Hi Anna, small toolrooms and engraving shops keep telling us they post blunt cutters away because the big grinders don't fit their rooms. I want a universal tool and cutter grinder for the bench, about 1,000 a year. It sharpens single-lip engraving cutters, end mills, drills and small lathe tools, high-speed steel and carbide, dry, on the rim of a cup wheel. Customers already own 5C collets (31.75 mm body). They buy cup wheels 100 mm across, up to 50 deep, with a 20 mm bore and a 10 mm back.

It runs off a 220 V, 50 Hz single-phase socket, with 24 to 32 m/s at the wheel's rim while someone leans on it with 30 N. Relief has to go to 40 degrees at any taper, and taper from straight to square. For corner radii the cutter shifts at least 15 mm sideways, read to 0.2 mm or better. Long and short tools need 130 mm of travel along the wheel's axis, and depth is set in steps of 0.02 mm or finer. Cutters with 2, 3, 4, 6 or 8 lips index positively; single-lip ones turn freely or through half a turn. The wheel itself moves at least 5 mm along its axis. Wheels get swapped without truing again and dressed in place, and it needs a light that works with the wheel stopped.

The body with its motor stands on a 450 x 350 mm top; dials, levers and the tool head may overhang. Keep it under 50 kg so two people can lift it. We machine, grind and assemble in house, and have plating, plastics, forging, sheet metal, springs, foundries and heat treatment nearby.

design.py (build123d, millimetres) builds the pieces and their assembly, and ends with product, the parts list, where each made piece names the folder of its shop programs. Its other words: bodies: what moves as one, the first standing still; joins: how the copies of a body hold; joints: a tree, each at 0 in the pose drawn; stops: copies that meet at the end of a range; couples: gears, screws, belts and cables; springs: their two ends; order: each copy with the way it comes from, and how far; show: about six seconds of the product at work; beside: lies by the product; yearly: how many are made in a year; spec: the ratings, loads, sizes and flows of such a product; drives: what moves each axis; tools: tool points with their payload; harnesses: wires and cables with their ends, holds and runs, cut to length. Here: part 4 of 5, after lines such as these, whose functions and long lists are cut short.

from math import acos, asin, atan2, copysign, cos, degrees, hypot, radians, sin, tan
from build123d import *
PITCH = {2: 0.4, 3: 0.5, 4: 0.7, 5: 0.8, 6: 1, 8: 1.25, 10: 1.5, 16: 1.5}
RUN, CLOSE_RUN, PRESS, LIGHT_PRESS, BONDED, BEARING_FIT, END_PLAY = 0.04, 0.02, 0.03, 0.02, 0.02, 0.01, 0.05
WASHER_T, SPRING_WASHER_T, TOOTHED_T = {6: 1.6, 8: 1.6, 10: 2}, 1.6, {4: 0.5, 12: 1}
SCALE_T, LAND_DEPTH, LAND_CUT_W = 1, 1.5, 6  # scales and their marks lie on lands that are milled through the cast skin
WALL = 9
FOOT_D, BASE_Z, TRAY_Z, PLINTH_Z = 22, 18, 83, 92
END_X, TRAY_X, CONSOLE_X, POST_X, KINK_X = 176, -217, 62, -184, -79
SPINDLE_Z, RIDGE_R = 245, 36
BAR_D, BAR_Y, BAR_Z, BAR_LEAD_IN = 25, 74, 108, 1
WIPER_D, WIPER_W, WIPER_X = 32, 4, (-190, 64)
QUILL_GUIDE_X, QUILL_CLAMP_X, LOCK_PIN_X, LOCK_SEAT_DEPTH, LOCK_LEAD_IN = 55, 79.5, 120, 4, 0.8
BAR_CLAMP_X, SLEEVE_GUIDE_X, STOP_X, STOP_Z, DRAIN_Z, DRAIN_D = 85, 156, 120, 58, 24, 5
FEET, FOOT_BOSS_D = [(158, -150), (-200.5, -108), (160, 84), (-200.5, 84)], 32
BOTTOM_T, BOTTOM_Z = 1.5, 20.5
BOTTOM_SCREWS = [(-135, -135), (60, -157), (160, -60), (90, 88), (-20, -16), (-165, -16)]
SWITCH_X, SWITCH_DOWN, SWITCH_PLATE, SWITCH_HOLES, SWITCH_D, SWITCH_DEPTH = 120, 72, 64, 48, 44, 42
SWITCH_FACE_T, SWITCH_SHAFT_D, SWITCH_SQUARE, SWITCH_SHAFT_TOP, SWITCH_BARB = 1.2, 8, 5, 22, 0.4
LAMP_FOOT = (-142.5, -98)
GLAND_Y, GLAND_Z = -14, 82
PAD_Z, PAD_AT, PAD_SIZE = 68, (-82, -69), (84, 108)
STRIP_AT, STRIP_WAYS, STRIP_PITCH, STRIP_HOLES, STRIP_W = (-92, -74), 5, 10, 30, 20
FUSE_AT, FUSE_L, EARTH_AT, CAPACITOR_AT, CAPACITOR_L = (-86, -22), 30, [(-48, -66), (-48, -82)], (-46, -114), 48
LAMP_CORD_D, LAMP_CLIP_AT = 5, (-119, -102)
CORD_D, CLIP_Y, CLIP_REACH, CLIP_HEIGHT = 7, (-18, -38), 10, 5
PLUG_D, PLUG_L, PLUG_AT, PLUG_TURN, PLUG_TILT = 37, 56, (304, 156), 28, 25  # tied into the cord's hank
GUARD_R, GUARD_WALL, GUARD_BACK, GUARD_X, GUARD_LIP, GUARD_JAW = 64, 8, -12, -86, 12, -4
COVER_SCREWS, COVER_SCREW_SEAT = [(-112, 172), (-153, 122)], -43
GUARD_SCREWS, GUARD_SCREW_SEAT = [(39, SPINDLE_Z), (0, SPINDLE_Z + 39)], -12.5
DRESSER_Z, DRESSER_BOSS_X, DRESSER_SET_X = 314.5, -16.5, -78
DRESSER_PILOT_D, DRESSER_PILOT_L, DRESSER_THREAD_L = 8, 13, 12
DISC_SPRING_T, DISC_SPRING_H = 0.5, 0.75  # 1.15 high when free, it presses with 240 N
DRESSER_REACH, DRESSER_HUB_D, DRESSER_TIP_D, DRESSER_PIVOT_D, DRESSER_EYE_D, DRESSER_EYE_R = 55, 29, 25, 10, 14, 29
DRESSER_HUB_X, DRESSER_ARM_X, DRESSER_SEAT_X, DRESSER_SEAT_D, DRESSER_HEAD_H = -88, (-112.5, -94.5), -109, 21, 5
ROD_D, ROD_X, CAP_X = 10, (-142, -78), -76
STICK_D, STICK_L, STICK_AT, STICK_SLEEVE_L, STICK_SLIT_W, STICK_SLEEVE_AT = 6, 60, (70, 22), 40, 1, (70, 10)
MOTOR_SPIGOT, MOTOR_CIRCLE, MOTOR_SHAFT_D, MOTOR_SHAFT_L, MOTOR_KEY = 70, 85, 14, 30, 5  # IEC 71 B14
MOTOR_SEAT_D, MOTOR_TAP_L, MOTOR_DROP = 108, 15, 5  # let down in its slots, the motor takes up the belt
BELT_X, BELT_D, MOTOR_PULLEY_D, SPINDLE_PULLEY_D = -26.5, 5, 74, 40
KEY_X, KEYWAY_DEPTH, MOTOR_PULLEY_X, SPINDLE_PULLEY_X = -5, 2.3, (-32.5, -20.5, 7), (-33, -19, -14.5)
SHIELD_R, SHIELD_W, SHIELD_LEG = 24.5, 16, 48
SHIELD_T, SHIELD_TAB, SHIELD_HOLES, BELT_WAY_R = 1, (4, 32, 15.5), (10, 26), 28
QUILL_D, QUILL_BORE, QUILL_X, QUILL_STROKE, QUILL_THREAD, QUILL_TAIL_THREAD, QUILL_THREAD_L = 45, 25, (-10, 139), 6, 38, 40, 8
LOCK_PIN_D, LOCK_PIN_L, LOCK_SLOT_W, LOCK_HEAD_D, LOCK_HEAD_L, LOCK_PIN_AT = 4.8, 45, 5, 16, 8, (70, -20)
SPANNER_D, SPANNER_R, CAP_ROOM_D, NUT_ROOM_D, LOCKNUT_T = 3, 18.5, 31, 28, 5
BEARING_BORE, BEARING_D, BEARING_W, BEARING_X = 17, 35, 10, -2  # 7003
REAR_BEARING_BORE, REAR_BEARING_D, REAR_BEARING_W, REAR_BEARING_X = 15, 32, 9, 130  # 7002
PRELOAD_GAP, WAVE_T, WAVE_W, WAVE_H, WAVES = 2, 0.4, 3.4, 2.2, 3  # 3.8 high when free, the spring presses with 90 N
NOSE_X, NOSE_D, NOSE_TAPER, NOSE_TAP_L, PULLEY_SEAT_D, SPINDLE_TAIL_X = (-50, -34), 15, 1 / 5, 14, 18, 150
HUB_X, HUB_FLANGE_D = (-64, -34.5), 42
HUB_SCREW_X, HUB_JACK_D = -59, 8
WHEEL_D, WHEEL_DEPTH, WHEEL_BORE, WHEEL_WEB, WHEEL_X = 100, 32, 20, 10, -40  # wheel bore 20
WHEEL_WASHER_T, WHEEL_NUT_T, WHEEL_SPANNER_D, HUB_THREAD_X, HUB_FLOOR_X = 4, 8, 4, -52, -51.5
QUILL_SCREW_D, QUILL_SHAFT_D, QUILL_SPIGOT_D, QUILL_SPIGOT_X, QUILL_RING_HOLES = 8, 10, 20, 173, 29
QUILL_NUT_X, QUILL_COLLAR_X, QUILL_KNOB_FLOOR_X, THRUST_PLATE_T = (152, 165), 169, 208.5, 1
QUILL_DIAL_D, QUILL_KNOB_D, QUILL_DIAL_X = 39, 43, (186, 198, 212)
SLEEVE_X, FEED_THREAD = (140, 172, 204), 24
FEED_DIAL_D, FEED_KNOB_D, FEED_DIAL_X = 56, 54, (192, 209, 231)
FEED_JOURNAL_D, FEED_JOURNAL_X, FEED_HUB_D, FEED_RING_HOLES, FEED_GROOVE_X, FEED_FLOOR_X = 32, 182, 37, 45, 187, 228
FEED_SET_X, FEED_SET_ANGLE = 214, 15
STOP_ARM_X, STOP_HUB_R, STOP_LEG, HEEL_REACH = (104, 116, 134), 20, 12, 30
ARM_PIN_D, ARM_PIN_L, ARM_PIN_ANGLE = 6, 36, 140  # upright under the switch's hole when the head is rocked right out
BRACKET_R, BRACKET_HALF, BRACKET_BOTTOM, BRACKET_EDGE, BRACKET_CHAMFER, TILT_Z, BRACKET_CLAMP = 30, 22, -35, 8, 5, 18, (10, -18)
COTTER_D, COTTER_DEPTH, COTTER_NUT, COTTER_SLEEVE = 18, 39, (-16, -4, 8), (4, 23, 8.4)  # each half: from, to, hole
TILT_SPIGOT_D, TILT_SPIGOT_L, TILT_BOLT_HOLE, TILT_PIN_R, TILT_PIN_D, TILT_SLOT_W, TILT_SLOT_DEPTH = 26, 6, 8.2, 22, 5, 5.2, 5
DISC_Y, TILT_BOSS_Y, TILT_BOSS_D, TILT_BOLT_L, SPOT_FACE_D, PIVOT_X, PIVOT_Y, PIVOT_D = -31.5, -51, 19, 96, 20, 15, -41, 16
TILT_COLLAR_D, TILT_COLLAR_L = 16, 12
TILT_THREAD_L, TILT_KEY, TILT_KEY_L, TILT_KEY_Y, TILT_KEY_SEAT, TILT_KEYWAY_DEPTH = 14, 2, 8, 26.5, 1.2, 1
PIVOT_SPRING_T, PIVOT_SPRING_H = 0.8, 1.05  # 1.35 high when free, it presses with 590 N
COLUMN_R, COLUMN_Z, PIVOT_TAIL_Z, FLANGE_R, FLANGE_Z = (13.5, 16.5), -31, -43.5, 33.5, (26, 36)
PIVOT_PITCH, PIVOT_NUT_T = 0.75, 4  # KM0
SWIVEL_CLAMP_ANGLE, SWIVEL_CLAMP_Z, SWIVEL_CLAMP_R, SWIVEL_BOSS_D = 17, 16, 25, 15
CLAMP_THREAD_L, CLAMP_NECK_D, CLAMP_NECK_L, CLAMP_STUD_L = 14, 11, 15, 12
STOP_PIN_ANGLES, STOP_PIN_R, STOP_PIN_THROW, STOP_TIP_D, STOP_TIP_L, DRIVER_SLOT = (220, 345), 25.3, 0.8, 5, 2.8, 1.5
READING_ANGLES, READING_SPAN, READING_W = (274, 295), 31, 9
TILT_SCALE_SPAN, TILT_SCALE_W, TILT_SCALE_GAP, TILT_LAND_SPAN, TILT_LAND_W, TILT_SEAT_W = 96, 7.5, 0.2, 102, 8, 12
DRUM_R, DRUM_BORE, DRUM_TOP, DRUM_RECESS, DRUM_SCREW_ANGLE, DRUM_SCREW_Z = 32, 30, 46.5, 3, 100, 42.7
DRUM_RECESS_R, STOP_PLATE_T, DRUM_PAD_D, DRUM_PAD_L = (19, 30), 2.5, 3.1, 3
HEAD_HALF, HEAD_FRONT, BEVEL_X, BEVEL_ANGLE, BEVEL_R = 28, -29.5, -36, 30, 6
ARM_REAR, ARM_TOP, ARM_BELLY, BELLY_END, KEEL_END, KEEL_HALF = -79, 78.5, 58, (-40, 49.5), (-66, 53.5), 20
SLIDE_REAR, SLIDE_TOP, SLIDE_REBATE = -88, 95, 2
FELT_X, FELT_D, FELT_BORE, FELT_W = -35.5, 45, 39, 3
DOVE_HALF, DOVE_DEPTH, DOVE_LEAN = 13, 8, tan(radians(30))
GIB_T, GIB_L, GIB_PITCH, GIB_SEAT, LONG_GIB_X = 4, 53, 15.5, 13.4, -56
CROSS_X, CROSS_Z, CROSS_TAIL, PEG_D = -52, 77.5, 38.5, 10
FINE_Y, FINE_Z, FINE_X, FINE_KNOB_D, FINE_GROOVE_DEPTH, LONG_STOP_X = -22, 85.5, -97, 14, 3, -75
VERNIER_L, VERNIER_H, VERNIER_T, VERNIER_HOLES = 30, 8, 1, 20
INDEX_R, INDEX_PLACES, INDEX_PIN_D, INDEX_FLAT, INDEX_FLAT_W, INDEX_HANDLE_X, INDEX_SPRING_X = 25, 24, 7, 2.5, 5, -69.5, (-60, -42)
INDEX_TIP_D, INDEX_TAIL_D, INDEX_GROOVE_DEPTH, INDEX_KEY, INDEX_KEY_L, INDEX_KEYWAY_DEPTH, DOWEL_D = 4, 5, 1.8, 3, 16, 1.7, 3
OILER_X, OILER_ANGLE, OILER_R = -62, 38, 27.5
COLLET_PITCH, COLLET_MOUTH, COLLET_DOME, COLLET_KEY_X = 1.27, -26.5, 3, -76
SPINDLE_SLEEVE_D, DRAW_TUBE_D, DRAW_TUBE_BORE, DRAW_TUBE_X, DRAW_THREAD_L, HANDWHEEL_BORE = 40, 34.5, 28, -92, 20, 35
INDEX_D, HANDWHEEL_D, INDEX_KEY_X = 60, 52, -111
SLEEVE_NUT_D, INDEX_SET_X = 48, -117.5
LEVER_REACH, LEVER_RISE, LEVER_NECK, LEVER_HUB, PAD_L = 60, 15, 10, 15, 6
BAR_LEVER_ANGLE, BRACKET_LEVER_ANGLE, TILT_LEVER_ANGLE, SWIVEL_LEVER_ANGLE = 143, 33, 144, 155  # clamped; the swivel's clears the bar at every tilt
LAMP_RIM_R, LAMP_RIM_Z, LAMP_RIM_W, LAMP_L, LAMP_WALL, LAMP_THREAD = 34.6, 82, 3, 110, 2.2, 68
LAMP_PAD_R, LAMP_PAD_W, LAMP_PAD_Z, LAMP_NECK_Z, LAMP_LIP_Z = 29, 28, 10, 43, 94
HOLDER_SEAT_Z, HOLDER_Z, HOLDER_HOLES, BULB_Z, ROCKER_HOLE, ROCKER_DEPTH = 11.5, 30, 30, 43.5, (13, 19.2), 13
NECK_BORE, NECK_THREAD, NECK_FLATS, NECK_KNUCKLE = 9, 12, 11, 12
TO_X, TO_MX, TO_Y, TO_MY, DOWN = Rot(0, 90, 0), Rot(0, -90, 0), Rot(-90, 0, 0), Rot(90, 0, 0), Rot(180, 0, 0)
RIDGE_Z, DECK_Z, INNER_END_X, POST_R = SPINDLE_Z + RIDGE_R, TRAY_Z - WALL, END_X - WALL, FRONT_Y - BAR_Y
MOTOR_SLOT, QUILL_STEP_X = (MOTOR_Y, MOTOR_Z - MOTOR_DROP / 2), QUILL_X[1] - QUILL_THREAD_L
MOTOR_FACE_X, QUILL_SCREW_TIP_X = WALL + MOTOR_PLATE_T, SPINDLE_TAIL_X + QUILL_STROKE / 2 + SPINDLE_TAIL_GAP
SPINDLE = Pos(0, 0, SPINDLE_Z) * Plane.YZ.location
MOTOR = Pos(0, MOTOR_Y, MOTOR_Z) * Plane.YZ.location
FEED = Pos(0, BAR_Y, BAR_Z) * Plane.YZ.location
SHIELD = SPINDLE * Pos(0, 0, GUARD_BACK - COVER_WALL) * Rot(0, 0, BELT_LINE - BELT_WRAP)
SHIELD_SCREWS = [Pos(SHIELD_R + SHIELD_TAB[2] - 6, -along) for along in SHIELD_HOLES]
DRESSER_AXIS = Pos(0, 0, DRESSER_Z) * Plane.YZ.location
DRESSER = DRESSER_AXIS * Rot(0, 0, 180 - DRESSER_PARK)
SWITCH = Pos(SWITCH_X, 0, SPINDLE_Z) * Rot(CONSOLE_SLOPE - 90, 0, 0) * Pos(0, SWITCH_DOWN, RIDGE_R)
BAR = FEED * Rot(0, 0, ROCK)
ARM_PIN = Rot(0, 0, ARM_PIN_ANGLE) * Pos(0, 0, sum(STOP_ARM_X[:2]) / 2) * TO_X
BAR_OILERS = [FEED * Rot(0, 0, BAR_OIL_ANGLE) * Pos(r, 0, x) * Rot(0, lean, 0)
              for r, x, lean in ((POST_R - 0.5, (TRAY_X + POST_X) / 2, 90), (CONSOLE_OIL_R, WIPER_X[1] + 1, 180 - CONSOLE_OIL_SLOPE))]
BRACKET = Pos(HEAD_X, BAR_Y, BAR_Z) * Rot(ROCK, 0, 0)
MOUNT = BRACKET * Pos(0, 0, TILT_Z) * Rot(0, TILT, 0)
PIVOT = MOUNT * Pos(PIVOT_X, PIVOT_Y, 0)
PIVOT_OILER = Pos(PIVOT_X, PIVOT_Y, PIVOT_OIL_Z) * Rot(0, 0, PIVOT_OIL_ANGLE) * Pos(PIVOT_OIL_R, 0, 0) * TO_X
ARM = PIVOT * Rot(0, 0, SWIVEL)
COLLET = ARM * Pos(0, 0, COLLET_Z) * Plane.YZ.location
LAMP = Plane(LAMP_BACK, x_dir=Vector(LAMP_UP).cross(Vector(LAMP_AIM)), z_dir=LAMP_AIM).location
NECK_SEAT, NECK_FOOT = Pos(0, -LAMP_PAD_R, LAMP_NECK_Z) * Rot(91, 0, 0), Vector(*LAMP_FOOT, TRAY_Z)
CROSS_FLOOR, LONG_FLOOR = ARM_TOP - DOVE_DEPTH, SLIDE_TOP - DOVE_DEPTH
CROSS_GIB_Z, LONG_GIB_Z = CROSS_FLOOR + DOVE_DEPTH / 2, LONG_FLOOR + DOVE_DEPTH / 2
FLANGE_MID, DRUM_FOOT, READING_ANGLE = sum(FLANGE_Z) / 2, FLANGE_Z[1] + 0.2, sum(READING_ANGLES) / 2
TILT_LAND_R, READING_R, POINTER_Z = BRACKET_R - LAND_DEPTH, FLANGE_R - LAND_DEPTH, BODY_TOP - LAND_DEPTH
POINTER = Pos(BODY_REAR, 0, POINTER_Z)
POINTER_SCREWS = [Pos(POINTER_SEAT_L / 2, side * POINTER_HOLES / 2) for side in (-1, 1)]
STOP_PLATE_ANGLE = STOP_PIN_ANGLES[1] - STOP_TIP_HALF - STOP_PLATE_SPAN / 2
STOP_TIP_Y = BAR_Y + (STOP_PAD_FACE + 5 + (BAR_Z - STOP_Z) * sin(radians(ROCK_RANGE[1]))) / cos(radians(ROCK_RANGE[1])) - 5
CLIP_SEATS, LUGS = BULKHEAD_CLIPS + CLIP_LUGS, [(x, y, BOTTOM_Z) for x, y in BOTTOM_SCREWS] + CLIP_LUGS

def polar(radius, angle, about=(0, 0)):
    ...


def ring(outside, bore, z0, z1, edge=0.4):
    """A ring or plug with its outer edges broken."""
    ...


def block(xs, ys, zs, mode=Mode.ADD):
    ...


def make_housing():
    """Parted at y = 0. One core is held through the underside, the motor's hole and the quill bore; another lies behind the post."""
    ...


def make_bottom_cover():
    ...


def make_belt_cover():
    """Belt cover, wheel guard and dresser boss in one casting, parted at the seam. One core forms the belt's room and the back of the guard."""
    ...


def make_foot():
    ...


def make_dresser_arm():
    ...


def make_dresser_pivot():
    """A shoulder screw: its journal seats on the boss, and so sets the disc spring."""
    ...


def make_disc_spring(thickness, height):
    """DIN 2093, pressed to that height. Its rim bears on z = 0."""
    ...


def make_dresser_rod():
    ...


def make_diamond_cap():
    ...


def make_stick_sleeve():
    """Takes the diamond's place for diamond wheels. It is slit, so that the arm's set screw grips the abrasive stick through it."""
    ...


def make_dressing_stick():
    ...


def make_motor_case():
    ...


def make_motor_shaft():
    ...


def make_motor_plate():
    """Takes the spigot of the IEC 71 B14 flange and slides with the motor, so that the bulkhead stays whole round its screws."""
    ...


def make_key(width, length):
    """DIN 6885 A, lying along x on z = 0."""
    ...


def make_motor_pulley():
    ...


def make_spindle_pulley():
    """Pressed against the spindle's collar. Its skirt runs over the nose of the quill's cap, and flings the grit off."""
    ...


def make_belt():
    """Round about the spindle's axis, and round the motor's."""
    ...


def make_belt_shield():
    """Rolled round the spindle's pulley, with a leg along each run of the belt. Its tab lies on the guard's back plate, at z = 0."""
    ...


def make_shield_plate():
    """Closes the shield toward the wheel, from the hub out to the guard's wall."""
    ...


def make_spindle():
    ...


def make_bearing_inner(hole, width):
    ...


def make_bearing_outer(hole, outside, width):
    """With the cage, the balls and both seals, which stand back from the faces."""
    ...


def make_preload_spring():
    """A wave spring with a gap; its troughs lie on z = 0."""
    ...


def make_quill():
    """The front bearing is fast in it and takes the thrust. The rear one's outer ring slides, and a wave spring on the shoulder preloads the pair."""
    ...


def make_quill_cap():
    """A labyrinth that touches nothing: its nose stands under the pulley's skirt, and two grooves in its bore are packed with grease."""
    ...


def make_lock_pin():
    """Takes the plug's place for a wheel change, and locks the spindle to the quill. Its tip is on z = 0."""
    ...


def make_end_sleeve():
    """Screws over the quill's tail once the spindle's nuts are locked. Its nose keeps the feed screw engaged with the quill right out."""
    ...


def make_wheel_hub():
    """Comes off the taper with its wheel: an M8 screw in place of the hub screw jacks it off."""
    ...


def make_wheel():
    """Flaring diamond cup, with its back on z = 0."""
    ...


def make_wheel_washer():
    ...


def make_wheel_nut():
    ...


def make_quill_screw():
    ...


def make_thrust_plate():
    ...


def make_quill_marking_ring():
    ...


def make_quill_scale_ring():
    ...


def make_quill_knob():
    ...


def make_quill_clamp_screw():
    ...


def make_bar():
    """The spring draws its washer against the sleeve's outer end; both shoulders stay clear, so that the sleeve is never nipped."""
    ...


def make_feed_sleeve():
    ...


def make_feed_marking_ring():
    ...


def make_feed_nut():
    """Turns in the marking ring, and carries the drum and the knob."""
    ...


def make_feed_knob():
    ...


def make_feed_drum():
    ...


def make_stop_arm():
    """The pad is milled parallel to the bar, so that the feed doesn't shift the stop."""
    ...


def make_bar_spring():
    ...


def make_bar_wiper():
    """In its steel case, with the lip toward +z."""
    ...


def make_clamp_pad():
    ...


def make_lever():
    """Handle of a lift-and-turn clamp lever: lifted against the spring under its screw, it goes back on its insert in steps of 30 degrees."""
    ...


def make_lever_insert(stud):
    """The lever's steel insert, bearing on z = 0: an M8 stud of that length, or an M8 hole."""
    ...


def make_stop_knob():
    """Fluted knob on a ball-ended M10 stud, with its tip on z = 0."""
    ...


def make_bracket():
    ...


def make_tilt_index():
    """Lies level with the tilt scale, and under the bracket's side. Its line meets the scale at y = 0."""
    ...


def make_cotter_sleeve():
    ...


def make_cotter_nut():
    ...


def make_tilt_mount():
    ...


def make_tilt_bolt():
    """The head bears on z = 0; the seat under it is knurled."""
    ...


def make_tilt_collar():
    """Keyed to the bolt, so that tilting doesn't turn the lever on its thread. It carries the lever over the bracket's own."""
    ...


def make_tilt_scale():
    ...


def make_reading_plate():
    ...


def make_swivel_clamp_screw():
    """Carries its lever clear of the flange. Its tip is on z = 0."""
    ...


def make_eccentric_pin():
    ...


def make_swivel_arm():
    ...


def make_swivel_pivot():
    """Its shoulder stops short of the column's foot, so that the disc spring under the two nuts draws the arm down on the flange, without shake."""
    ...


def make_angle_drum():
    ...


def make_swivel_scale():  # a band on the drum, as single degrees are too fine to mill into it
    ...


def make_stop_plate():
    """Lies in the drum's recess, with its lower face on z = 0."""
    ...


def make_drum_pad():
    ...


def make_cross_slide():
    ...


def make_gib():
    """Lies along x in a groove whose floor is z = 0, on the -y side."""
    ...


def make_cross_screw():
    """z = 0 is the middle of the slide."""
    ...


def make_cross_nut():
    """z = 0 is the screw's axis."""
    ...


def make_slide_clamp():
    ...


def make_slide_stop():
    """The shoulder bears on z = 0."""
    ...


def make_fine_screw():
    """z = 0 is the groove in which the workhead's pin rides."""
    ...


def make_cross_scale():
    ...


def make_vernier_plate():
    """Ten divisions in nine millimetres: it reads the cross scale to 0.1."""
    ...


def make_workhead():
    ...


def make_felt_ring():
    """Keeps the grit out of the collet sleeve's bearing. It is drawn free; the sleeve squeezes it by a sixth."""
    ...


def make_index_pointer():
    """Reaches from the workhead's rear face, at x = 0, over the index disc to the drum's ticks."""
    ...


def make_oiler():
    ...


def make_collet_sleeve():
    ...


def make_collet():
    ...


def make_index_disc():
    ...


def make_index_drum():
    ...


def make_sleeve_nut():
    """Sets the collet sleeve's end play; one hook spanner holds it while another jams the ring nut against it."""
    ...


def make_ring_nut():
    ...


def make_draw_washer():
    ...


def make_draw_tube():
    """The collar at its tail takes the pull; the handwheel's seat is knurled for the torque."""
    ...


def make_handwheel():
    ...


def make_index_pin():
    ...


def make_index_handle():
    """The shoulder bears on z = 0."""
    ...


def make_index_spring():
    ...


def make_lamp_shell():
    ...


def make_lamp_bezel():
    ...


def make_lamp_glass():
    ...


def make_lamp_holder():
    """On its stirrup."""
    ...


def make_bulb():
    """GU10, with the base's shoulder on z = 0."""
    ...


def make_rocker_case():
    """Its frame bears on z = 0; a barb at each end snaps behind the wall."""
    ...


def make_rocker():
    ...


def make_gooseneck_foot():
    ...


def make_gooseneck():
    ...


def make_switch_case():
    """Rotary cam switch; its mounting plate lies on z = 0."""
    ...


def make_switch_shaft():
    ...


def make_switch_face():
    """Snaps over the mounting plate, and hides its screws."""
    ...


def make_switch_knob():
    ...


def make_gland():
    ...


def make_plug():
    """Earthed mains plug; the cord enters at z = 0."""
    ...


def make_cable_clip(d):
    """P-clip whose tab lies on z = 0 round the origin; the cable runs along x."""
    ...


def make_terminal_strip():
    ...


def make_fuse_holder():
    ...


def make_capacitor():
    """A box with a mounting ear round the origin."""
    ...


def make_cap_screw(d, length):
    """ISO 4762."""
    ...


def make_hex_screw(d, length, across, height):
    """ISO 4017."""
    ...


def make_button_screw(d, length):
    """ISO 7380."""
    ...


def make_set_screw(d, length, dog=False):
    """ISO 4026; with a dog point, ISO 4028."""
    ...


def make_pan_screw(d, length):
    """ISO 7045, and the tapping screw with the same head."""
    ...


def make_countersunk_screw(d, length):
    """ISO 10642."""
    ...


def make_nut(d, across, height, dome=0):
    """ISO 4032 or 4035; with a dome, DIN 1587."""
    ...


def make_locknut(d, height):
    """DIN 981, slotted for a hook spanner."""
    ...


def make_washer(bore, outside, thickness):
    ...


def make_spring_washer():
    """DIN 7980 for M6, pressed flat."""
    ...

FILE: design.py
def make_toothed_washer(d):
    """DIN 6797 A, pressed flat."""
    hole, outside, teeth = {4: (4.3, 8, 8), 12: (13, 20.5, 10)}[d]
    with BuildPart() as washer:
        with BuildSketch():
            Circle(outside / 2)
            Circle(hole / 2, mode=Mode.SUBTRACT)
            with PolarLocations(outside / 2, teeth):
                Rectangle(0.2 * outside, 0.15 * outside, mode=Mode.SUBTRACT)
        extrude(amount=TOOTHED_T[d])
    return washer.part


def make_spring_pin(d, length):
    """ISO 8752, closed to the size of its hole."""
    with BuildPart() as pin:
        ring(d, 0.6 * d, -length / 2, length / 2, 0.1 * d)
        block((0, d), (-0.2, 0.2), (-length, length), Mode.SUBTRACT)
    return pin.part


def make_dowel(d, length):
    """ISO 2338, or hardened to ISO 8734."""
    with BuildPart() as dowel:
        ring(d, 0, 0, length, 0.1 * d)
    return dowel.part


# ================================================================ assembly
QUILL_CLAMP = Pos(QUILL_CLAMP_X, 0, SPINDLE_Z + (QUILL_D - RUN) / 2)
BAR_CLAMP = Pos(BAR_CLAMP_X, BAR_Y + (BAR_D - RUN) / 2, BAR_Z) * TO_Y
STOP_KNOB = Pos(STOP_X, STOP_TIP_Y, STOP_Z) * TO_Y
COTTER = BRACKET * Pos(BRACKET_CLAMP[0], 0, BRACKET_CLAMP[1]) * TO_Y
BRACKET_LEVER = COTTER * Pos(0, 0, COTTER_SLEEVE[1])
TILT_LEVER = BRACKET * Pos(0, BRACKET_HALF + TILT_COLLAR_L, TILT_Z) * TO_Y
SWIVEL_CLAMP = PIVOT * Rot(0, 0, SWIVEL_CLAMP_ANGLE) * Pos((PIVOT_D - CLOSE_RUN) / 2, 0, SWIVEL_CLAMP_Z) * TO_X
DRUM_CLAMP = ARM * Rot(0, 0, DRUM_SCREW_ANGLE) * Pos((DRUM_BORE - RUN) / 2, 0, DRUM_SCREW_Z) * TO_X
CROSS_GIB = ARM * Pos(CROSS_X, 0, CROSS_FLOOR) * Rot(0, 0, -90)
LONG_GIB = ARM * Pos(LONG_GIB_X, 0, LONG_FLOOR)
GIB_TIP = Pos(0, -GIB_SEAT, DOVE_DEPTH / 2) * TO_MY
CROSS_SCREW = ARM * Pos(CROSS_X, 0, CROSS_Z) * TO_Y
FINE_SCREW = ARM * Pos(FINE_X, FINE_Y, FINE_Z) * TO_X
INDEX_PIN = COLLET * Pos(0, INDEX_R, 0)
PLUG = Pos(*PLUG_AT) * Rot(0, 0, PLUG_TURN) * Rot(0, -PLUG_TILT, 0) * Pos(PLUG_L, 0, PLUG_D / 2) * TO_MX * Rot(0, 0, 90)
CLIPS, LAMP_CLIP = [Pos(seat) * DOWN for seat in CLIP_SEATS], Pos(*LAMP_CLIP_AT, PAD_Z) * DOWN
CAPACITOR = Pos(*CAPACITOR_AT, PAD_Z) * DOWN
LOCK_PIN = Pos(*LOCK_PIN_AT, LOCK_PIN_D / 2) * Rot(0, degrees(atan2(2 * LOCK_PIN_L, LOCK_HEAD_D - LOCK_PIN_D)), 0)  # on the bench
ROD = DRESSER * Pos(DRESSER_REACH, 0, 0)
STOP_PLATE = ARM * Rot(0, 0, STOP_PLATE_ANGLE) * Pos(0, 0, FLANGE_Z[1] + DRUM_RECESS - STOP_PLATE_T)

if __name__ == "__main__":
    foot, gib, pad = make_foot(), make_gib(), make_clamp_pad()
    spindle_nut, pivot_nut = make_locknut(REAR_BEARING_BORE, LOCKNUT_T), make_locknut(10, PIVOT_NUT_T)
    wiper, oiler = make_bar_wiper(), make_oiler()
    eccentric, slide_clamp, lever = make_eccentric_pin(), make_slide_clamp(), make_lever()
    guide_screw, thin_nut = make_set_screw(8, 16, dog=True), make_nut(10, 16, 5)
    washer_6, washer_10 = make_washer(6.4, 12, WASHER_T[6]), make_washer(10.5, 20, WASHER_T[10])
    plate_screw, pan_screw = make_pan_screw(2, 4), make_pan_screw(4, 8)
    spring_washer, toothed_washer, on_toothed = make_spring_washer(), make_toothed_washer(4), Pos(0, 0, TOOTHED_T[4])
    bottom_seats = [Pos(x, y, BOTTOM_Z - BOTTOM_T) * DOWN for x, y in BOTTOM_SCREWS]
    motor_seats = [MOTOR * place * DOWN for place in PolarLocations(MOTOR_CIRCLE / 2, 4, 45)]
    shield_seats = [SHIELD * place * DOWN * Pos(0, 0, SHIELD_T) for place in SHIELD_SCREWS]
    neck_seats = [Pos(*LAMP_FOOT, DECK_Z) * DOWN, LAMP * NECK_SEAT * Pos(0, 0, -LAMP_WALL) * DOWN]
    gib_places = [(way * Pos(side * GIB_PITCH, 0, 0) * GIB_TIP, wall - GIB_SEAT)
                  for way, wall in ((CROSS_GIB, CROSS_X - ARM_REAR), (LONG_GIB, HEAD_HALF)) for side in (-1, 1)]
    verniers = [ARM * Pos(HEAD_FRONT, 0, ARM_TOP) * Plane.YZ.location * Rot(0, 0, turn) * Pos(0, -VERNIER_H / 2, 0) for turn in (0, 180)]
    bar_lever = BAR_CLAMP * Pos(0, 0, PAD_L + 16) * Rot(0, 0, BAR_LEVER_ANGLE)
    bracket_lever = BRACKET_LEVER * Pos(0, 0, WASHER_T[8]) * Rot(0, 0, BRACKET_LEVER_ANGLE)
    tilt_lever = TILT_LEVER * Rot(0, 0, TILT_LEVER_ANGLE)
    swivel_lever = SWIVEL_CLAMP * Pos(0, 0, PAD_L + CLAMP_THREAD_L + CLAMP_NECK_L) * Rot(0, 0, SWIVEL_LEVER_ANGLE)
    column_foot = ARM * Pos(0, 0, COLUMN_Z) * DOWN
    assembly = Compound(children=[
        Location() * make_housing(),  # Housing-1
        *[Pos(x, y, 0) * foot for x, y in FEET],  # Foot
        Pos(0, 0, BOTTOM_Z - BOTTOM_T) * make_bottom_cover(),  # Bottom cover-1
        *[seat * toothed_washer for seat in bottom_seats],  # Bottom washer
        *[seat * on_toothed * pan_screw for seat in bottom_seats],  # Bottom screw
        Location() * make_belt_cover(),  # Belt cover-1
        *[Pos(COVER_SCREW_SEAT, y, z) * TO_MX * make_cap_screw(6, 50) for y, z in COVER_SCREWS],  # Cover screw
        *[Pos(GUARD_SCREW_SEAT, y, z) * TO_MX * make_cap_screw(6, 20) for y, z in GUARD_SCREWS],  # Guard screw

        DRESSER * make_dresser_arm(),  # Dresser arm-1
        DRESSER_AXIS * make_dresser_pivot(),  # Dresser pivot-1
        DRESSER_AXIS * Pos(0, 0, DRESSER_HUB_X) * washer_10,  # Dresser washer-1
        DRESSER_AXIS * Pos(0, 0, DRESSER_SEAT_X) * DOWN * make_disc_spring(DISC_SPRING_T, DISC_SPRING_H),  # Disc spring-1
        ROD * make_dresser_rod(),  # Diamond rod-1
        ROD * make_diamond_cap(),  # Diamond cap-1
        Pos(DRESSER_SET_X, (DRESSER_PILOT_D - RUN) / 2 + 6, DRESSER_Z) * TO_Y * make_set_screw(5, 6),  # Pivot set screw-1
        ROD * Pos(ROD_D / 2 + 6, 0, sum(DRESSER_ARM_X) / 2) * TO_X * make_set_screw(5, 6),  # Rod set screw-1

        MOTOR * make_motor_case(),  # Motor case-1
        MOTOR * make_motor_shaft(),  # Motor shaft-1
        MOTOR * Pos(0, 0, WALL) * make_motor_plate(),  # Motor plate-1
        *[seat * washer_6 for seat in motor_seats],  # Motor washer
        *[seat * Pos(0, 0, WASHER_T[6]) * spring_washer for seat in motor_seats],  # Motor lock washer
        *[seat * Pos(0, 0, WASHER_T[6] + SPRING_WASHER_T) * make_hex_screw(6, 25, 10, 4) for seat in motor_seats],  # Motor screw
        MOTOR * Pos(0, MOTOR_SHAFT_D / 2 - 3, KEY_X) * Plane.ZX.location * make_key(MOTOR_KEY, 20),  # Motor key-1
        MOTOR * make_motor_pulley(),  # Motor pulley-1
        MOTOR * Pos(0, MOTOR_SHAFT_D / 2 + 8, KEY_X) * TO_Y * make_set_screw(5, 6),  # Pulley set screw-1
        SPINDLE * Pos(0, 0, BELT_X) * make_belt(),  # Belt-1
        SHIELD * make_belt_shield(),  # Belt shield-1
        SHIELD * Pos(0, 0, -SHIELD_W - SHIELD_T) * make_shield_plate(),  # Shield plate-1
        *[seat * toothed_washer for seat in shield_seats],  # Shield washer
        *[seat * on_toothed * pan_screw for seat in shield_seats],  # Shield screw

        SPINDLE * make_quill(),  # Quill-1
        SPINDLE * make_spindle(),  # Spindle-1
        SPINDLE * Pos(0, 0, BEARING_X) * make_bearing_inner(BEARING_BORE, BEARING_W),  # Bearing inner ring-1
        SPINDLE * Pos(0, 0, BEARING_X) * make_bearing_outer(BEARING_BORE, BEARING_D, BEARING_W),  # Bearing outer ring-1
        SPINDLE * Pos(0, 0, REAR_BEARING_X - PRELOAD_GAP) * make_preload_spring(),  # Preload spring-1
        SPINDLE * Pos(0, 0, REAR_BEARING_X) * make_bearing_inner(REAR_BEARING_BORE, REAR_BEARING_W),  # Rear bearing inner ring-1
        SPINDLE * Pos(0, 0, REAR_BEARING_X) * make_bearing_outer(REAR_BEARING_BORE, REAR_BEARING_D, REAR_BEARING_W),  # Rear bearing outer ring-1
        *[SPINDLE * Pos(0, 0, REAR_BEARING_X + REAR_BEARING_W + k * LOCKNUT_T) * spindle_nut for k in range(2)],  # Spindle nut
        SPINDLE * make_quill_cap(),  # Quill cap-1
        SPINDLE * make_end_sleeve(),  # End sleeve-1
        SPINDLE * make_wheel_hub(),  # Wheel hub-1
        SPINDLE * make_spindle_pulley(),  # Spindle pulley-1
        SPINDLE * Pos(0, 0, HUB_SCREW_X) * DOWN * spring_washer,  # Hub lock washer-1
        SPINDLE * Pos(0, 0, HUB_SCREW_X - SPRING_WASHER_T) * DOWN * make_cap_screw(6, 20),  # Hub screw-1
        SPINDLE * Pos(0, 0, WHEEL_X) * make_wheel(),  # Cup wheel-1
        SPINDLE * Pos(0, 0, WHEEL_X - WHEEL_WEB) * DOWN * make_wheel_washer(),  # Wheel washer-1
        SPINDLE * Pos(0, 0, WHEEL_X - WHEEL_WEB - WHEEL_WASHER_T) * DOWN * make_wheel_nut(),  # Wheel nut-1
        Pos(QUILL_GUIDE_X, 0, RIDGE_Z - 0.5) * guide_screw,  # Guide screw-1
        Pos(LOCK_PIN_X, 0, RIDGE_Z - LOCK_SEAT_DEPTH) * make_button_screw(6, 8),  # Lock hole plug-1
        LOCK_PIN * make_lock_pin(),  # Lock pin-1
        Pos(*STICK_SLEEVE_AT, ROD_D / 2) * TO_X * make_stick_sleeve(),  # Stick sleeve-1
        Pos(*STICK_AT, STICK_D / 2) * TO_X * make_dressing_stick(),  # Dressing stick-1
        QUILL_CLAMP * make_quill_clamp_screw(),  # Quill clamp screw-1
        SPINDLE * make_quill_screw(),  # Quill screw-1
        SPINDLE * Pos(0, 0, QUILL_SPIGOT_X - THRUST_PLATE_T) * make_thrust_plate(),  # Thrust plate-1
        SPINDLE * make_quill_marking_ring(),  # Quill marking ring-1
        *[SPINDLE * Pos(side * QUILL_RING_HOLES / 2, 0, QUILL_DIAL_X[0] - 5) * make_cap_screw(4, 12) for side in (-1, 1)],  # Quill ring screw
        SPINDLE * make_quill_scale_ring(),  # Quill scale ring-1
        SPINDLE * make_quill_knob(),  # Quill knob-1
        *[SPINDLE * Rot(0, 0, angle) * Pos((QUILL_SHAFT_D - RUN) / 2 + 12, 0, QUILL_DIAL_X[1] + z) * TO_X * make_set_screw(4, 12) for angle, z in ((45, -4), (-90, 5))],  # Dial set screw

        BAR * make_bar(),  # Bar-1
        BAR * make_stop_arm(),  # Stop arm-1
        BAR * ARM_PIN * make_spring_pin(ARM_PIN_D, ARM_PIN_L),  # Arm pin-1
        *[FEED * place * wiper for place in (Pos(0, 0, WIPER_X[0]), Pos(0, 0, WIPER_X[1] + WIPER_W) * DOWN)],  # Bar wiper
        *[place * oiler for place in BAR_OILERS],  # Bar oiler
        FEED * Pos(0, 0, STOP_ARM_X[1]) * make_bar_spring(),  # Bar spring-1
        FEED * make_feed_sleeve(),  # Feed sleeve-1
        Pos(SLEEVE_GUIDE_X, BAR_Y + BAR_D / 2 + 13, BAR_Z) * TO_Y * guide_screw,  # Guide screw-2
        BAR * Pos(0, 0, SLEEVE_X[2]) * washer_10,  # Bar washer-1
        *[BAR * Pos(0, 0, SLEEVE_X[2] + 2 + 5 * k) * thin_nut for k in range(2)],  # Bar nut
        FEED * make_feed_marking_ring(),  # Feed marking ring-1
        *[FEED * place * Pos(0, 0, FEED_DIAL_X[0] - 6) * make_cap_screw(4, 16) for place in PolarLocations(FEED_RING_HOLES / 2, 3, 90)],  # Feed ring screw
        FEED * make_feed_nut(),  # Feed nut-1
        FEED * make_feed_knob(),  # Feed knob-1
        FEED * Rot(0, 0, FEED_SET_ANGLE) * Pos((FEED_JOURNAL_D - RUN) / 2 + 10, 0, FEED_SET_X) * TO_X * make_set_screw(6, 10),  # Knob set screw-1
        FEED * make_feed_drum(),  # Feed drum-1
        FEED * Pos(0, -FEED_JOURNAL_D / 2 - 10.3, FEED_GROOVE_X) * TO_MY * make_set_screw(4, 12),  # Knob retaining screw-1
        FEED * Pos(0, -(FEED_HUB_D - RUN) / 2 - 12, FEED_DIAL_X[1] - 3.5) * TO_MY * make_set_screw(4, 12),  # Drum set screw-1
        BAR_CLAMP * pad,  # Clamp pad-1
        bar_lever * make_lever_insert(16),  # Bar lever insert-1
        bar_lever * lever,  # Bar lever-1
        STOP_KNOB * make_stop_knob(),  # Stop knob-1

        BRACKET * make_bracket(),  # Bracket-1
        BRACKET * Pos(-TILT_LAND_R, TILT_SCALE_GAP - BRACKET_HALF, TILT_Z) * TO_MX * make_tilt_index(),  # Tilt index-1
        COTTER * make_cotter_nut(),  # Cotter nut-1
        COTTER * make_cotter_sleeve(),  # Cotter sleeve-1
        BRACKET_LEVER * make_washer(8.4, 16, WASHER_T[8]),  # Lever washer-1
        bracket_lever * make_lever_insert(40),  # Bracket lever insert-1
        bracket_lever * lever,  # Bracket lever-1
        MOUNT * Pos(4 - TILT_KEY_SEAT, TILT_KEY_Y, 0) * Plane.YZ.location * make_key(TILT_KEY, TILT_KEY_L),  # Tilt key-1
        MOUNT * Pos(0, BRACKET_HALF, 0) * TO_Y * make_tilt_collar(),  # Tilt collar-1
        tilt_lever * make_lever_insert(0),  # Tilt lever insert-1
        tilt_lever * lever,  # Tilt lever-1
        MOUNT * make_tilt_mount(),  # Tilt mount-1
        MOUNT * Pos(0, TILT_BOSS_Y, 0) * TO_Y * make_tilt_bolt(),  # Tilt bolt-1
        MOUNT * Pos(0, -BRACKET_HALF - 6, TILT_PIN_R) * TO_Y * make_dowel(TILT_PIN_D, 10),  # Tilt pin-1
        MOUNT * Pos(0, -BRACKET_HALF - TILT_SCALE_GAP, 0) * TO_MY * Rot(0, 0, 180) * make_tilt_scale(),  # Tilt scale-1
        PIVOT * Rot(0, 0, READING_ANGLE) * Pos(0, 0, FLANGE_MID) * make_reading_plate(),  # Reading plate-1
        *[PIVOT * Rot(0, 0, angle) * Pos(READING_R + SCALE_T, 0, FLANGE_MID) * TO_X * plate_screw for angle in READING_ANGLES],  # Plate screw
        *[PIVOT * Rot(0, 0, angle) * Pos(STOP_PIN_R, 0, 0) * eccentric for angle in STOP_PIN_ANGLES],  # Eccentric pin
        *[PIVOT * Rot(0, 0, angle) * Pos(STOP_PIN_R + (8 - RUN) / 2 + 6, 0, FLANGE_MID) * TO_X * make_cap_screw(4, 6) for angle in STOP_PIN_ANGLES],  # Pin lock screw
        SWIVEL_CLAMP * pad,  # Clamp pad-2
        SWIVEL_CLAMP * Pos(0, 0, PAD_L) * make_swivel_clamp_screw(),  # Swivel clamp screw-1
        swivel_lever * make_lever_insert(0),  # Swivel lever insert-1
        swivel_lever * lever,  # Swivel lever-1
        MOUNT * PIVOT_OILER * oiler,  # Pivot oiler-1

        ARM * make_swivel_arm(),  # Swivel arm-1
        ARM * make_swivel_pivot(),  # Swivel pivot-1
        column_foot * washer_10,  # Pivot washer-1
        column_foot * Pos(0, 0, WASHER_T[10]) * make_disc_spring(PIVOT_SPRING_T, PIVOT_SPRING_H),  # Pivot spring-1
        *[column_foot * Pos(0, 0, WASHER_T[10] + PIVOT_SPRING_H + k * PIVOT_NUT_T) * pivot_nut for k in range(2)],  # Pivot nut
        ARM * make_angle_drum(),  # Angle drum-1
        ARM * Rot(0, 0, READING_ANGLE) * Pos(0, 0, DRUM_FOOT) * make_swivel_scale(),  # Swivel scale-1
        STOP_PLATE * make_stop_plate(),  # Stop plate-1
        STOP_PLATE * Pos(STOP_PIN_R - STOP_PIN_THROW, 0, 0) * DOWN * make_countersunk_screw(3, 8),  # Stop plate screw-1
        DRUM_CLAMP * make_drum_pad(),  # Drum pad-1
        DRUM_CLAMP * Pos(0, 0, DRUM_PAD_L + 16) * make_cap_screw(4, 16),  # Drum screw-1

        ARM * make_cross_slide(),  # Cross slide-1
        *[way * gib for way in (CROSS_GIB, LONG_GIB)],  # Gib
        *[way * GIB_TIP * slide_clamp for way in (CROSS_GIB, LONG_GIB)],  # Slide clamp
        *[place * Pos(0, 0, 20) * make_set_screw(4, 20) for place, _ in gib_places],  # Gib screw
        *[place * Pos(0, 0, wall) * make_nut(4, 7, 3.2) for place, wall in gib_places],  # Gib nut
        CROSS_SCREW * make_cross_screw(),  # Cross screw-1
        ARM * Pos(CROSS_X, 0, CROSS_Z) * make_cross_nut(),  # Cross nut-1
        CROSS_SCREW * DOWN * Pos(0, 0, HEAD_HALF) * washer_6,  # Cross washer-1
        CROSS_SCREW * DOWN * Pos(0, 0, HEAD_HALF + 1.6) * make_nut(6, 10, 3.2),  # Cross lock nut-1
        CROSS_SCREW * DOWN * Pos(0, 0, HEAD_HALF + 4.8) * make_nut(6, 10, 4.8, 12),  # Dome nut-1
        verniers[0] * make_cross_scale(),  # Cross scale-1
        verniers[1] * make_vernier_plate(),  # Vernier plate-1
        *[place * Pos(side * VERNIER_HOLES / 2, 0, VERNIER_T) * plate_screw for place in verniers for side in (-1, 1)],  # Vernier screw
        ARM * Pos(LONG_STOP_X, HEAD_HALF, LONG_GIB_Z) * TO_Y * make_slide_stop(),  # Slide stop-1
        FINE_SCREW * make_fine_screw(),  # Fine screw-1

        ARM * make_workhead(),  # Workhead-1
        ARM * Pos(FINE_X, FINE_Y, SLIDE_TOP - 5) * make_dowel(DOWEL_D, 10),  # Drive pin-1
        COLLET * Rot(0, 0, OILER_ANGLE) * Pos(OILER_R, 0, OILER_X) * TO_X * oiler,  # Oiler-1
        ARM * POINTER * make_index_pointer(),  # Index pointer-1
        *[ARM * POINTER * place * Pos(0, 0, SCALE_T) * plate_screw for place in POINTER_SCREWS],  # Pointer plate screw
        COLLET * Pos(0, 0, FELT_X) * make_felt_ring(),  # Felt ring-1
        COLLET * make_collet_sleeve(),  # Collet sleeve-1
        COLLET * make_collet(),  # Collet-1
        COLLET * Pos(0, -SPINDLE_SLEEVE_D / 2 + 0.3, COLLET_KEY_X) * TO_Y * make_dowel(DOWEL_D, 5),  # Collet key-1
        COLLET * Pos(0, -SPINDLE_SLEEVE_D / 2 - 1.5, INDEX_KEY_X) * Plane.ZX.location * make_key(INDEX_KEY, INDEX_KEY_L),  # Index key-1
        COLLET * make_index_disc(),  # Index disc-1
        COLLET * make_index_drum(),  # Index drum-1
        COLLET * Pos(0, (SPINDLE_SLEEVE_D - CLOSE_RUN) / 2 + 10, INDEX_SET_X) * TO_Y * make_set_screw(4, 10),  # Index set screw-1
        COLLET * make_sleeve_nut(),  # Sleeve nut-1
        COLLET * make_ring_nut(),  # Ring nut-1
        COLLET * make_draw_washer(),  # Draw washer-1

        COLLET * make_draw_tube(),  # Draw tube-1
        COLLET * make_handwheel(),  # Handwheel-1
        INDEX_PIN * make_index_pin(),  # Index pin-1
        INDEX_PIN * Pos(INDEX_FLAT, 0, INDEX_HANDLE_X) * TO_X * make_index_handle(),  # Index handle-1
        INDEX_PIN * Pos(0, 0, INDEX_SPRING_X[0]) * make_index_spring(),  # Index spring-1

        Pos(NECK_FOOT) * make_gooseneck_foot(),  # Gooseneck foot-1
        Pos(NECK_FOOT) * make_gooseneck(),  # Gooseneck-1
        *[seat * make_toothed_washer(NECK_THREAD) for seat in neck_seats],  # Neck washer
        *[seat * Pos(0, 0, TOOTHED_T[NECK_THREAD]) * make_nut(NECK_THREAD, 18, 6) for seat in neck_seats],  # Neck nut
        LAMP * make_lamp_shell(),  # Lamp shell-1
        LAMP * make_lamp_bezel(),  # Lamp bezel-1
        LAMP * Pos(0, 0, LAMP_LIP_Z) * make_lamp_glass(),  # Lamp glass-1
        LAMP * make_lamp_holder(),  # Lamp holder-1
        *[LAMP * Pos(side * HOLDER_HOLES / 2, 0, HOLDER_SEAT_Z + 1) * make_pan_screw(2.9, 9.5) for side in (-1, 1)],  # Holder screw
        LAMP * Pos(0, 0, BULB_Z) * make_bulb(),  # Bulb-1
        LAMP * make_rocker_case(),  # Lamp switch case-1
        LAMP * make_rocker(),  # Lamp switch rocker-1

        SWITCH * make_switch_case(),  # Main switch case-1
        SWITCH * make_switch_shaft(),  # Main switch shaft-1
        SWITCH * make_switch_face(),  # Face plate-1
        SWITCH * make_switch_knob(),  # Main switch knob-1
        SWITCH * Pos(0, 0, SWITCH_SHAFT_TOP + 2) * make_pan_screw(3, 8),  # Pointer screw-1
        *[SWITCH * place * Pos(0, 0, 2.5) * pan_screw for place in GridLocations(SWITCH_HOLES, SWITCH_HOLES, 2, 2)],  # Switch screw
        Pos(END_X, GLAND_Y, GLAND_Z) * TO_X * make_gland(),  # Cable gland-1
        Pos(*STRIP_AT, PAD_Z) * DOWN * make_terminal_strip(),  # Terminal strip-1
        Pos(*FUSE_AT, PAD_Z) * DOWN * make_fuse_holder(),  # Fuse holder-1
        *[Pos(x + shift, y, PAD_Z - 6) * DOWN * make_pan_screw(3, 12) for (x, y), shift in ((STRIP_AT, -STRIP_HOLES / 2), (STRIP_AT, STRIP_HOLES / 2), (FUSE_AT, 0))],  # Terminal screw
        CAPACITOR * make_capacitor(),  # Capacitor-1
        CAPACITOR * Pos(0, 0, 2.5) * pan_screw,  # Capacitor screw-1
        *[Pos(x, y, PAD_Z) * DOWN * toothed_washer for x, y in EARTH_AT],  # Earth washer
        *[Pos(x, y, PAD_Z) * DOWN * on_toothed * pan_screw for x, y in EARTH_AT],  # Earth screw
        *[place * make_cable_clip(CORD_D) for place in CLIPS],  # Cable clip
        LAMP_CLIP * make_cable_clip(LAMP_CORD_D),  # Lamp clip-1
        *[place * Pos(0, 0, 2) * pan_screw for place in (*CLIPS, LAMP_CLIP)],  # Clip screw
        PLUG * make_plug(),  # Plug-1
    ])


# ================================================================ product
def at(frame, x=0, y=0, z=0):
    return list((frame * Pos(x, y, z)).position)


def way(frame, x=0, y=0, z=1):
    return list((frame * Pos(x, y, z)).position - frame.position)


def thread(male, d, start, end, pitch=None):
    """Between two points, or two places along z."""
    ends = [[0, 0, p] if isinstance(p, (int, float)) else list(p) for p in (start, end)]
    return {"male": male, "d": d, "pitch": pitch or PITCH[d], "from": ends[0], "to": ends[1]}


def male(*sizes):
    return thread(True, *sizes)


def female(*sizes):
    return thread(False, *sizes)


def made(material, finish, *threads, **more):
    return {"material": material, "finish": finish, **({"threads": list(threads)} if threads else {}), **more}


def bought(name, *threads, **more):
    return {"bought": name, **({"threads": list(threads)} if threads else {}), **more}


def clamp_lever(name, stud):
    """Both parts of one bought lever."""
    unit = "adjustable lift-and-turn clamp lever " + (f"M8x{stud}" if stud else "with M8 hole")
    return {name: bought(unit, finish="chrome", material="zinc", grams=50),
            f"{name} insert": bought(unit, male(8, 0, -stud) if stud else female(8, 0, 15), finish=BLACK, material=C45, grams=round(16 + 0.35 * stud) if stud else 10)}


def copies(name, *numbers):
    return [f"{name}-{k}" for k in range(numbers[0] if len(numbers) > 1 else 1, numbers[-1] + 1)]


def ones(*names):
    return [name if name[-1].isdigit() or name[0] == "@" else f"{name}-1" for name in names]


def joint(name, kind, on, moves, frame, limits=None, **more):
    """About or along the frame's z."""
    return {"name": name, "type": kind, "on": on, "moves": moves, "at": at(frame), "axis": way(frame), **({"range": limits} if limits else {}), **more}


def put(names, side=None, travel=0, **more):
    return {"put": ones(*([names] if isinstance(names, str) else names)), **({"from": list(side), "travel": travel} if travel else {}), **more}


IRON, STEEL, C45, ALLOY = "cast iron", "free-cutting steel 11SMnPb30", "steel C45", "alloy steel 42CrMo4"
BRONZE, BRASS, SHEET = "bronze CuSn12", "brass C360", "aluminium 5052-H32"
GREEN, SATIN, BLACK, BRIGHT, PLASTIC = "#718c24 paint", "satin chrome", "blackened steel", "steel", "black plastic"
MOTOR_NAME = ("single-phase induction motor 71 B14, 220 V 370 W 2800 rpm, wound to run anticlockwise seen from the shaft end, "
              "with flying leads and a self-holding thermal cut-out")  # that way, starting and grinding tighten the wheel's nut
BEARING_NAME, REAR_BEARING_NAME = (f"angular-contact ball bearing {size} 2RZ, sealed and greased for life" for size in (7003, 7002))
OILER = bought("press-in ball oiler 6 x 6", finish="brass", material=BRASS, grams=1)
SWITCH_NAME, ROCKER_NAME = "rotary cam switch, two poles, 250 V 20 A, plate 64", "rocker switch 21 x 15, two poles, 250 V 6 A"
NECK_NAME = "lamp gooseneck 300, stay-put friction arm in a corrugated sleeve, M12x1 ends"

# A bought piece of several materials (knob and feet have steel studs, wipers a steel case) lists its main one
pieces = {
    "Housing": made(IRON, GREEN, female(6, (QUILL_CLAMP_X, 0, RIDGE_Z), (QUILL_CLAMP_X, 0, SPINDLE_Z + QUILL_D / 2))),
    "Foot": bought("rubber foot 22 x 18 with M8 stud", male(8, BASE_Z, BASE_Z + 12), finish="#a09414 plastic", material="rubber PU", grams=22),
    "Bottom cover": made("galvanised steel DX51D", "zinc steel"),
    "Bottom washer": bought("toothed lock washer DIN 6797 A M4", finish="zinc steel", material="spring steel", grams=0.1),
    "Bottom screw": bought("ISO7045 M4x8"),
    "Belt cover": made(IRON, GREEN, female(6, *[(GUARD_X + DRESSER_PILOT_L + 2 + x, 0, DRESSER_Z) for x in (0, DRESSER_THREAD_L)])),
    "Cover screw": bought("ISO4762 M6x50", finish=BLACK),
    "Guard screw": bought("ISO4762 M6x20", finish=BLACK),

    "Dresser arm": made(IRON, GREEN),
    "Dresser pivot": made(STEEL, BLACK, male(6, GUARD_X + DRESSER_PILOT_L, GUARD_X + DRESSER_PILOT_L + DRESSER_THREAD_L)),
    "Dresser washer": bought("ISO7089 M10"),
    "Disc spring": bought("disc spring DIN 2093 C 20 x 10.2 x 0.5", finish=BLACK, material="spring steel", grams=0.9),
    "Diamond rod": bought("single-point diamond dresser M10x1 x 64", male(ROD_D, ROD_X[0], ROD_X[1] - 5, 1), finish="zinc steel", material=C45, grams=38),
    "Diamond cap": bought("vinyl end cap 10 x 18", finish="#e0202c plastic", material="TPE", grams=1),
    "Pivot set screw": bought("ISO4026 M5x6", finish=BLACK),
    "Rod set screw": bought("brass-tipped set screw M5x6", male(5, 0, -5), finish=BLACK, material="bolt steel 23MnB4", grams=0.6),

    "Motor case": bought(MOTOR_NAME, *[female(6, *[(*polar(MOTOR_CIRCLE / 2, a), MOTOR_FACE_X + x) for x in (0, MOTOR_TAP_L)]) for a in range(45, 360, 90)],
                         finish="black paint", material="aluminium A380", grams=6700),
    "Motor shaft": bought(MOTOR_NAME, finish=BRIGHT, material=C45, grams=330),
    "Motor plate": made("steel DC01", BLACK),
    "Motor washer": bought("ISO7089 M6"),
    "Motor lock washer": bought("spring lock washer DIN 7980 M6", finish=BLACK, material="spring steel", grams=0.6),
    "Motor screw": bought("ISO4017 M6x25"),
    "Motor key": bought("parallel key DIN 6885 A 5x5x20", finish=BRIGHT, material=C45, grams=4),
    "Motor pulley": made("aluminium 6061-T6", "aluminium"),
    "Pulley set screw": bought("ISO4026 M5x6", finish=BLACK),
    "Belt": bought("endless round belt 5 x 450", finish="black rubber", material="rubber PU", grams=11),  # stretched 8.5%, 36 N a strand
    "Belt shield": made("steel DC01", BLACK),
    "Shield plate": made("steel DC01", BLACK),
    "Shield washer": bought("toothed lock washer DIN 6797 A M4", finish=BLACK, material="spring steel", grams=0.1),
    "Shield screw": bought("ISO7045 M4x8", finish=BLACK),

    "Quill": made(C45, BRIGHT, female(QUILL_THREAD, QUILL_X[0], QUILL_X[0] + QUILL_THREAD_L, 1), male(QUILL_TAIL_THREAD, QUILL_STEP_X, QUILL_X[1], 1)),
    "Spindle": made(ALLOY, BRIGHT, male(REAR_BEARING_BORE, REAR_BEARING_X + REAR_BEARING_W - 1, SPINDLE_TAIL_X, 1), female(6, NOSE_X[0], NOSE_X[0] + NOSE_TAP_L)),
    "Bearing inner ring": bought(BEARING_NAME, finish=BRIGHT, material="bearing steel 100Cr6", grams=14),
    "Bearing outer ring": bought(BEARING_NAME, finish=BRIGHT, material="bearing steel 100Cr6", grams=26),
    "Preload spring": bought("wave spring washer 32 x 25 x 0.4, 90 N at 2 mm", finish=BLACK, material="spring steel", grams=1, flexible=True),
    "Rear bearing inner ring": bought(REAR_BEARING_NAME, finish=BRIGHT, material="bearing steel 100Cr6", grams=10),
    "Rear bearing outer ring": bought(REAR_BEARING_NAME, finish=BRIGHT, material="bearing steel 100Cr6", grams=20),
    "Spindle nut": bought("locknut KM2 M15x1", female(REAR_BEARING_BORE, 0, LOCKNUT_T, 1), finish=BLACK, material=C45, grams=10),
    "Quill cap": made(STEEL, BLACK, male(QUILL_THREAD, QUILL_X[0], BEARING_X, 1)),
    "End sleeve": made(BRONZE, "bronze", female(QUILL_TAIL_THREAD, QUILL_STEP_X, QUILL_X[1] + 1, 1), female(QUILL_SCREW_D, *QUILL_NUT_X, 1)),
    "Wheel hub": made(C45, BLACK, male(WHEEL_BORE, HUB_X[0], HUB_THREAD_X, 1.5), female(HUB_JACK_D, HUB_SCREW_X, HUB_FLOOR_X)),
    "Spindle pulley": made(STEEL, BLACK),
    "Hub lock washer": bought("spring lock washer DIN 7980 M6", finish=BLACK, material="spring steel", grams=0.6),
    "Hub screw": bought("ISO4762 M6x20", finish=BLACK),
    "Cup wheel": bought("diamond cup grinding wheel 12A2-45, 100 x 32 x 20", finish="#b9a88c paint", material="aluminium 6061-T6", grams=230),
    "Wheel washer": made(STEEL, BLACK),
    "Wheel nut": made(STEEL, BLACK, female(WHEEL_BORE, 0, WHEEL_NUT_T, 1.5)),
    "Guide screw": bought("dog-point set screw ISO 4028 M8x16", male(8, 0, -12), finish=BLACK, material="bolt steel 23MnB4", grams=5),
    "Lock hole plug": bought("ISO7380 M6x8", finish=BLACK),
    "Lock pin": made(ALLOY, BLACK),
    "Stick sleeve": made(STEEL, BLACK, male(ROD_D, 0, STICK_SLEEVE_L, 1)),
    "Dressing stick": bought("vitrified aluminium oxide dressing stick, round, 6 x 60", finish="#e8e4da plastic", material="porcelain", grams=4),  # as its bond
    "Quill clamp screw": made(STEEL, SATIN, male(6, 0, 23)),
    "Quill screw": made(C45, BRIGHT, male(QUILL_SCREW_D, QUILL_SCREW_TIP_X, QUILL_COLLAR_X, 1)),
    "Thrust plate": made("phosphor bronze", "bronze"),
    "Quill marking ring": made(STEEL, SATIN),
    "Quill ring screw": bought("ISO4762 M4x12", finish=BLACK),
    "Quill scale ring": made(STEEL, SATIN),
    "Quill knob": made(STEEL, SATIN),
    "Dial set screw": bought("ISO4026 M4x12", finish=BLACK),
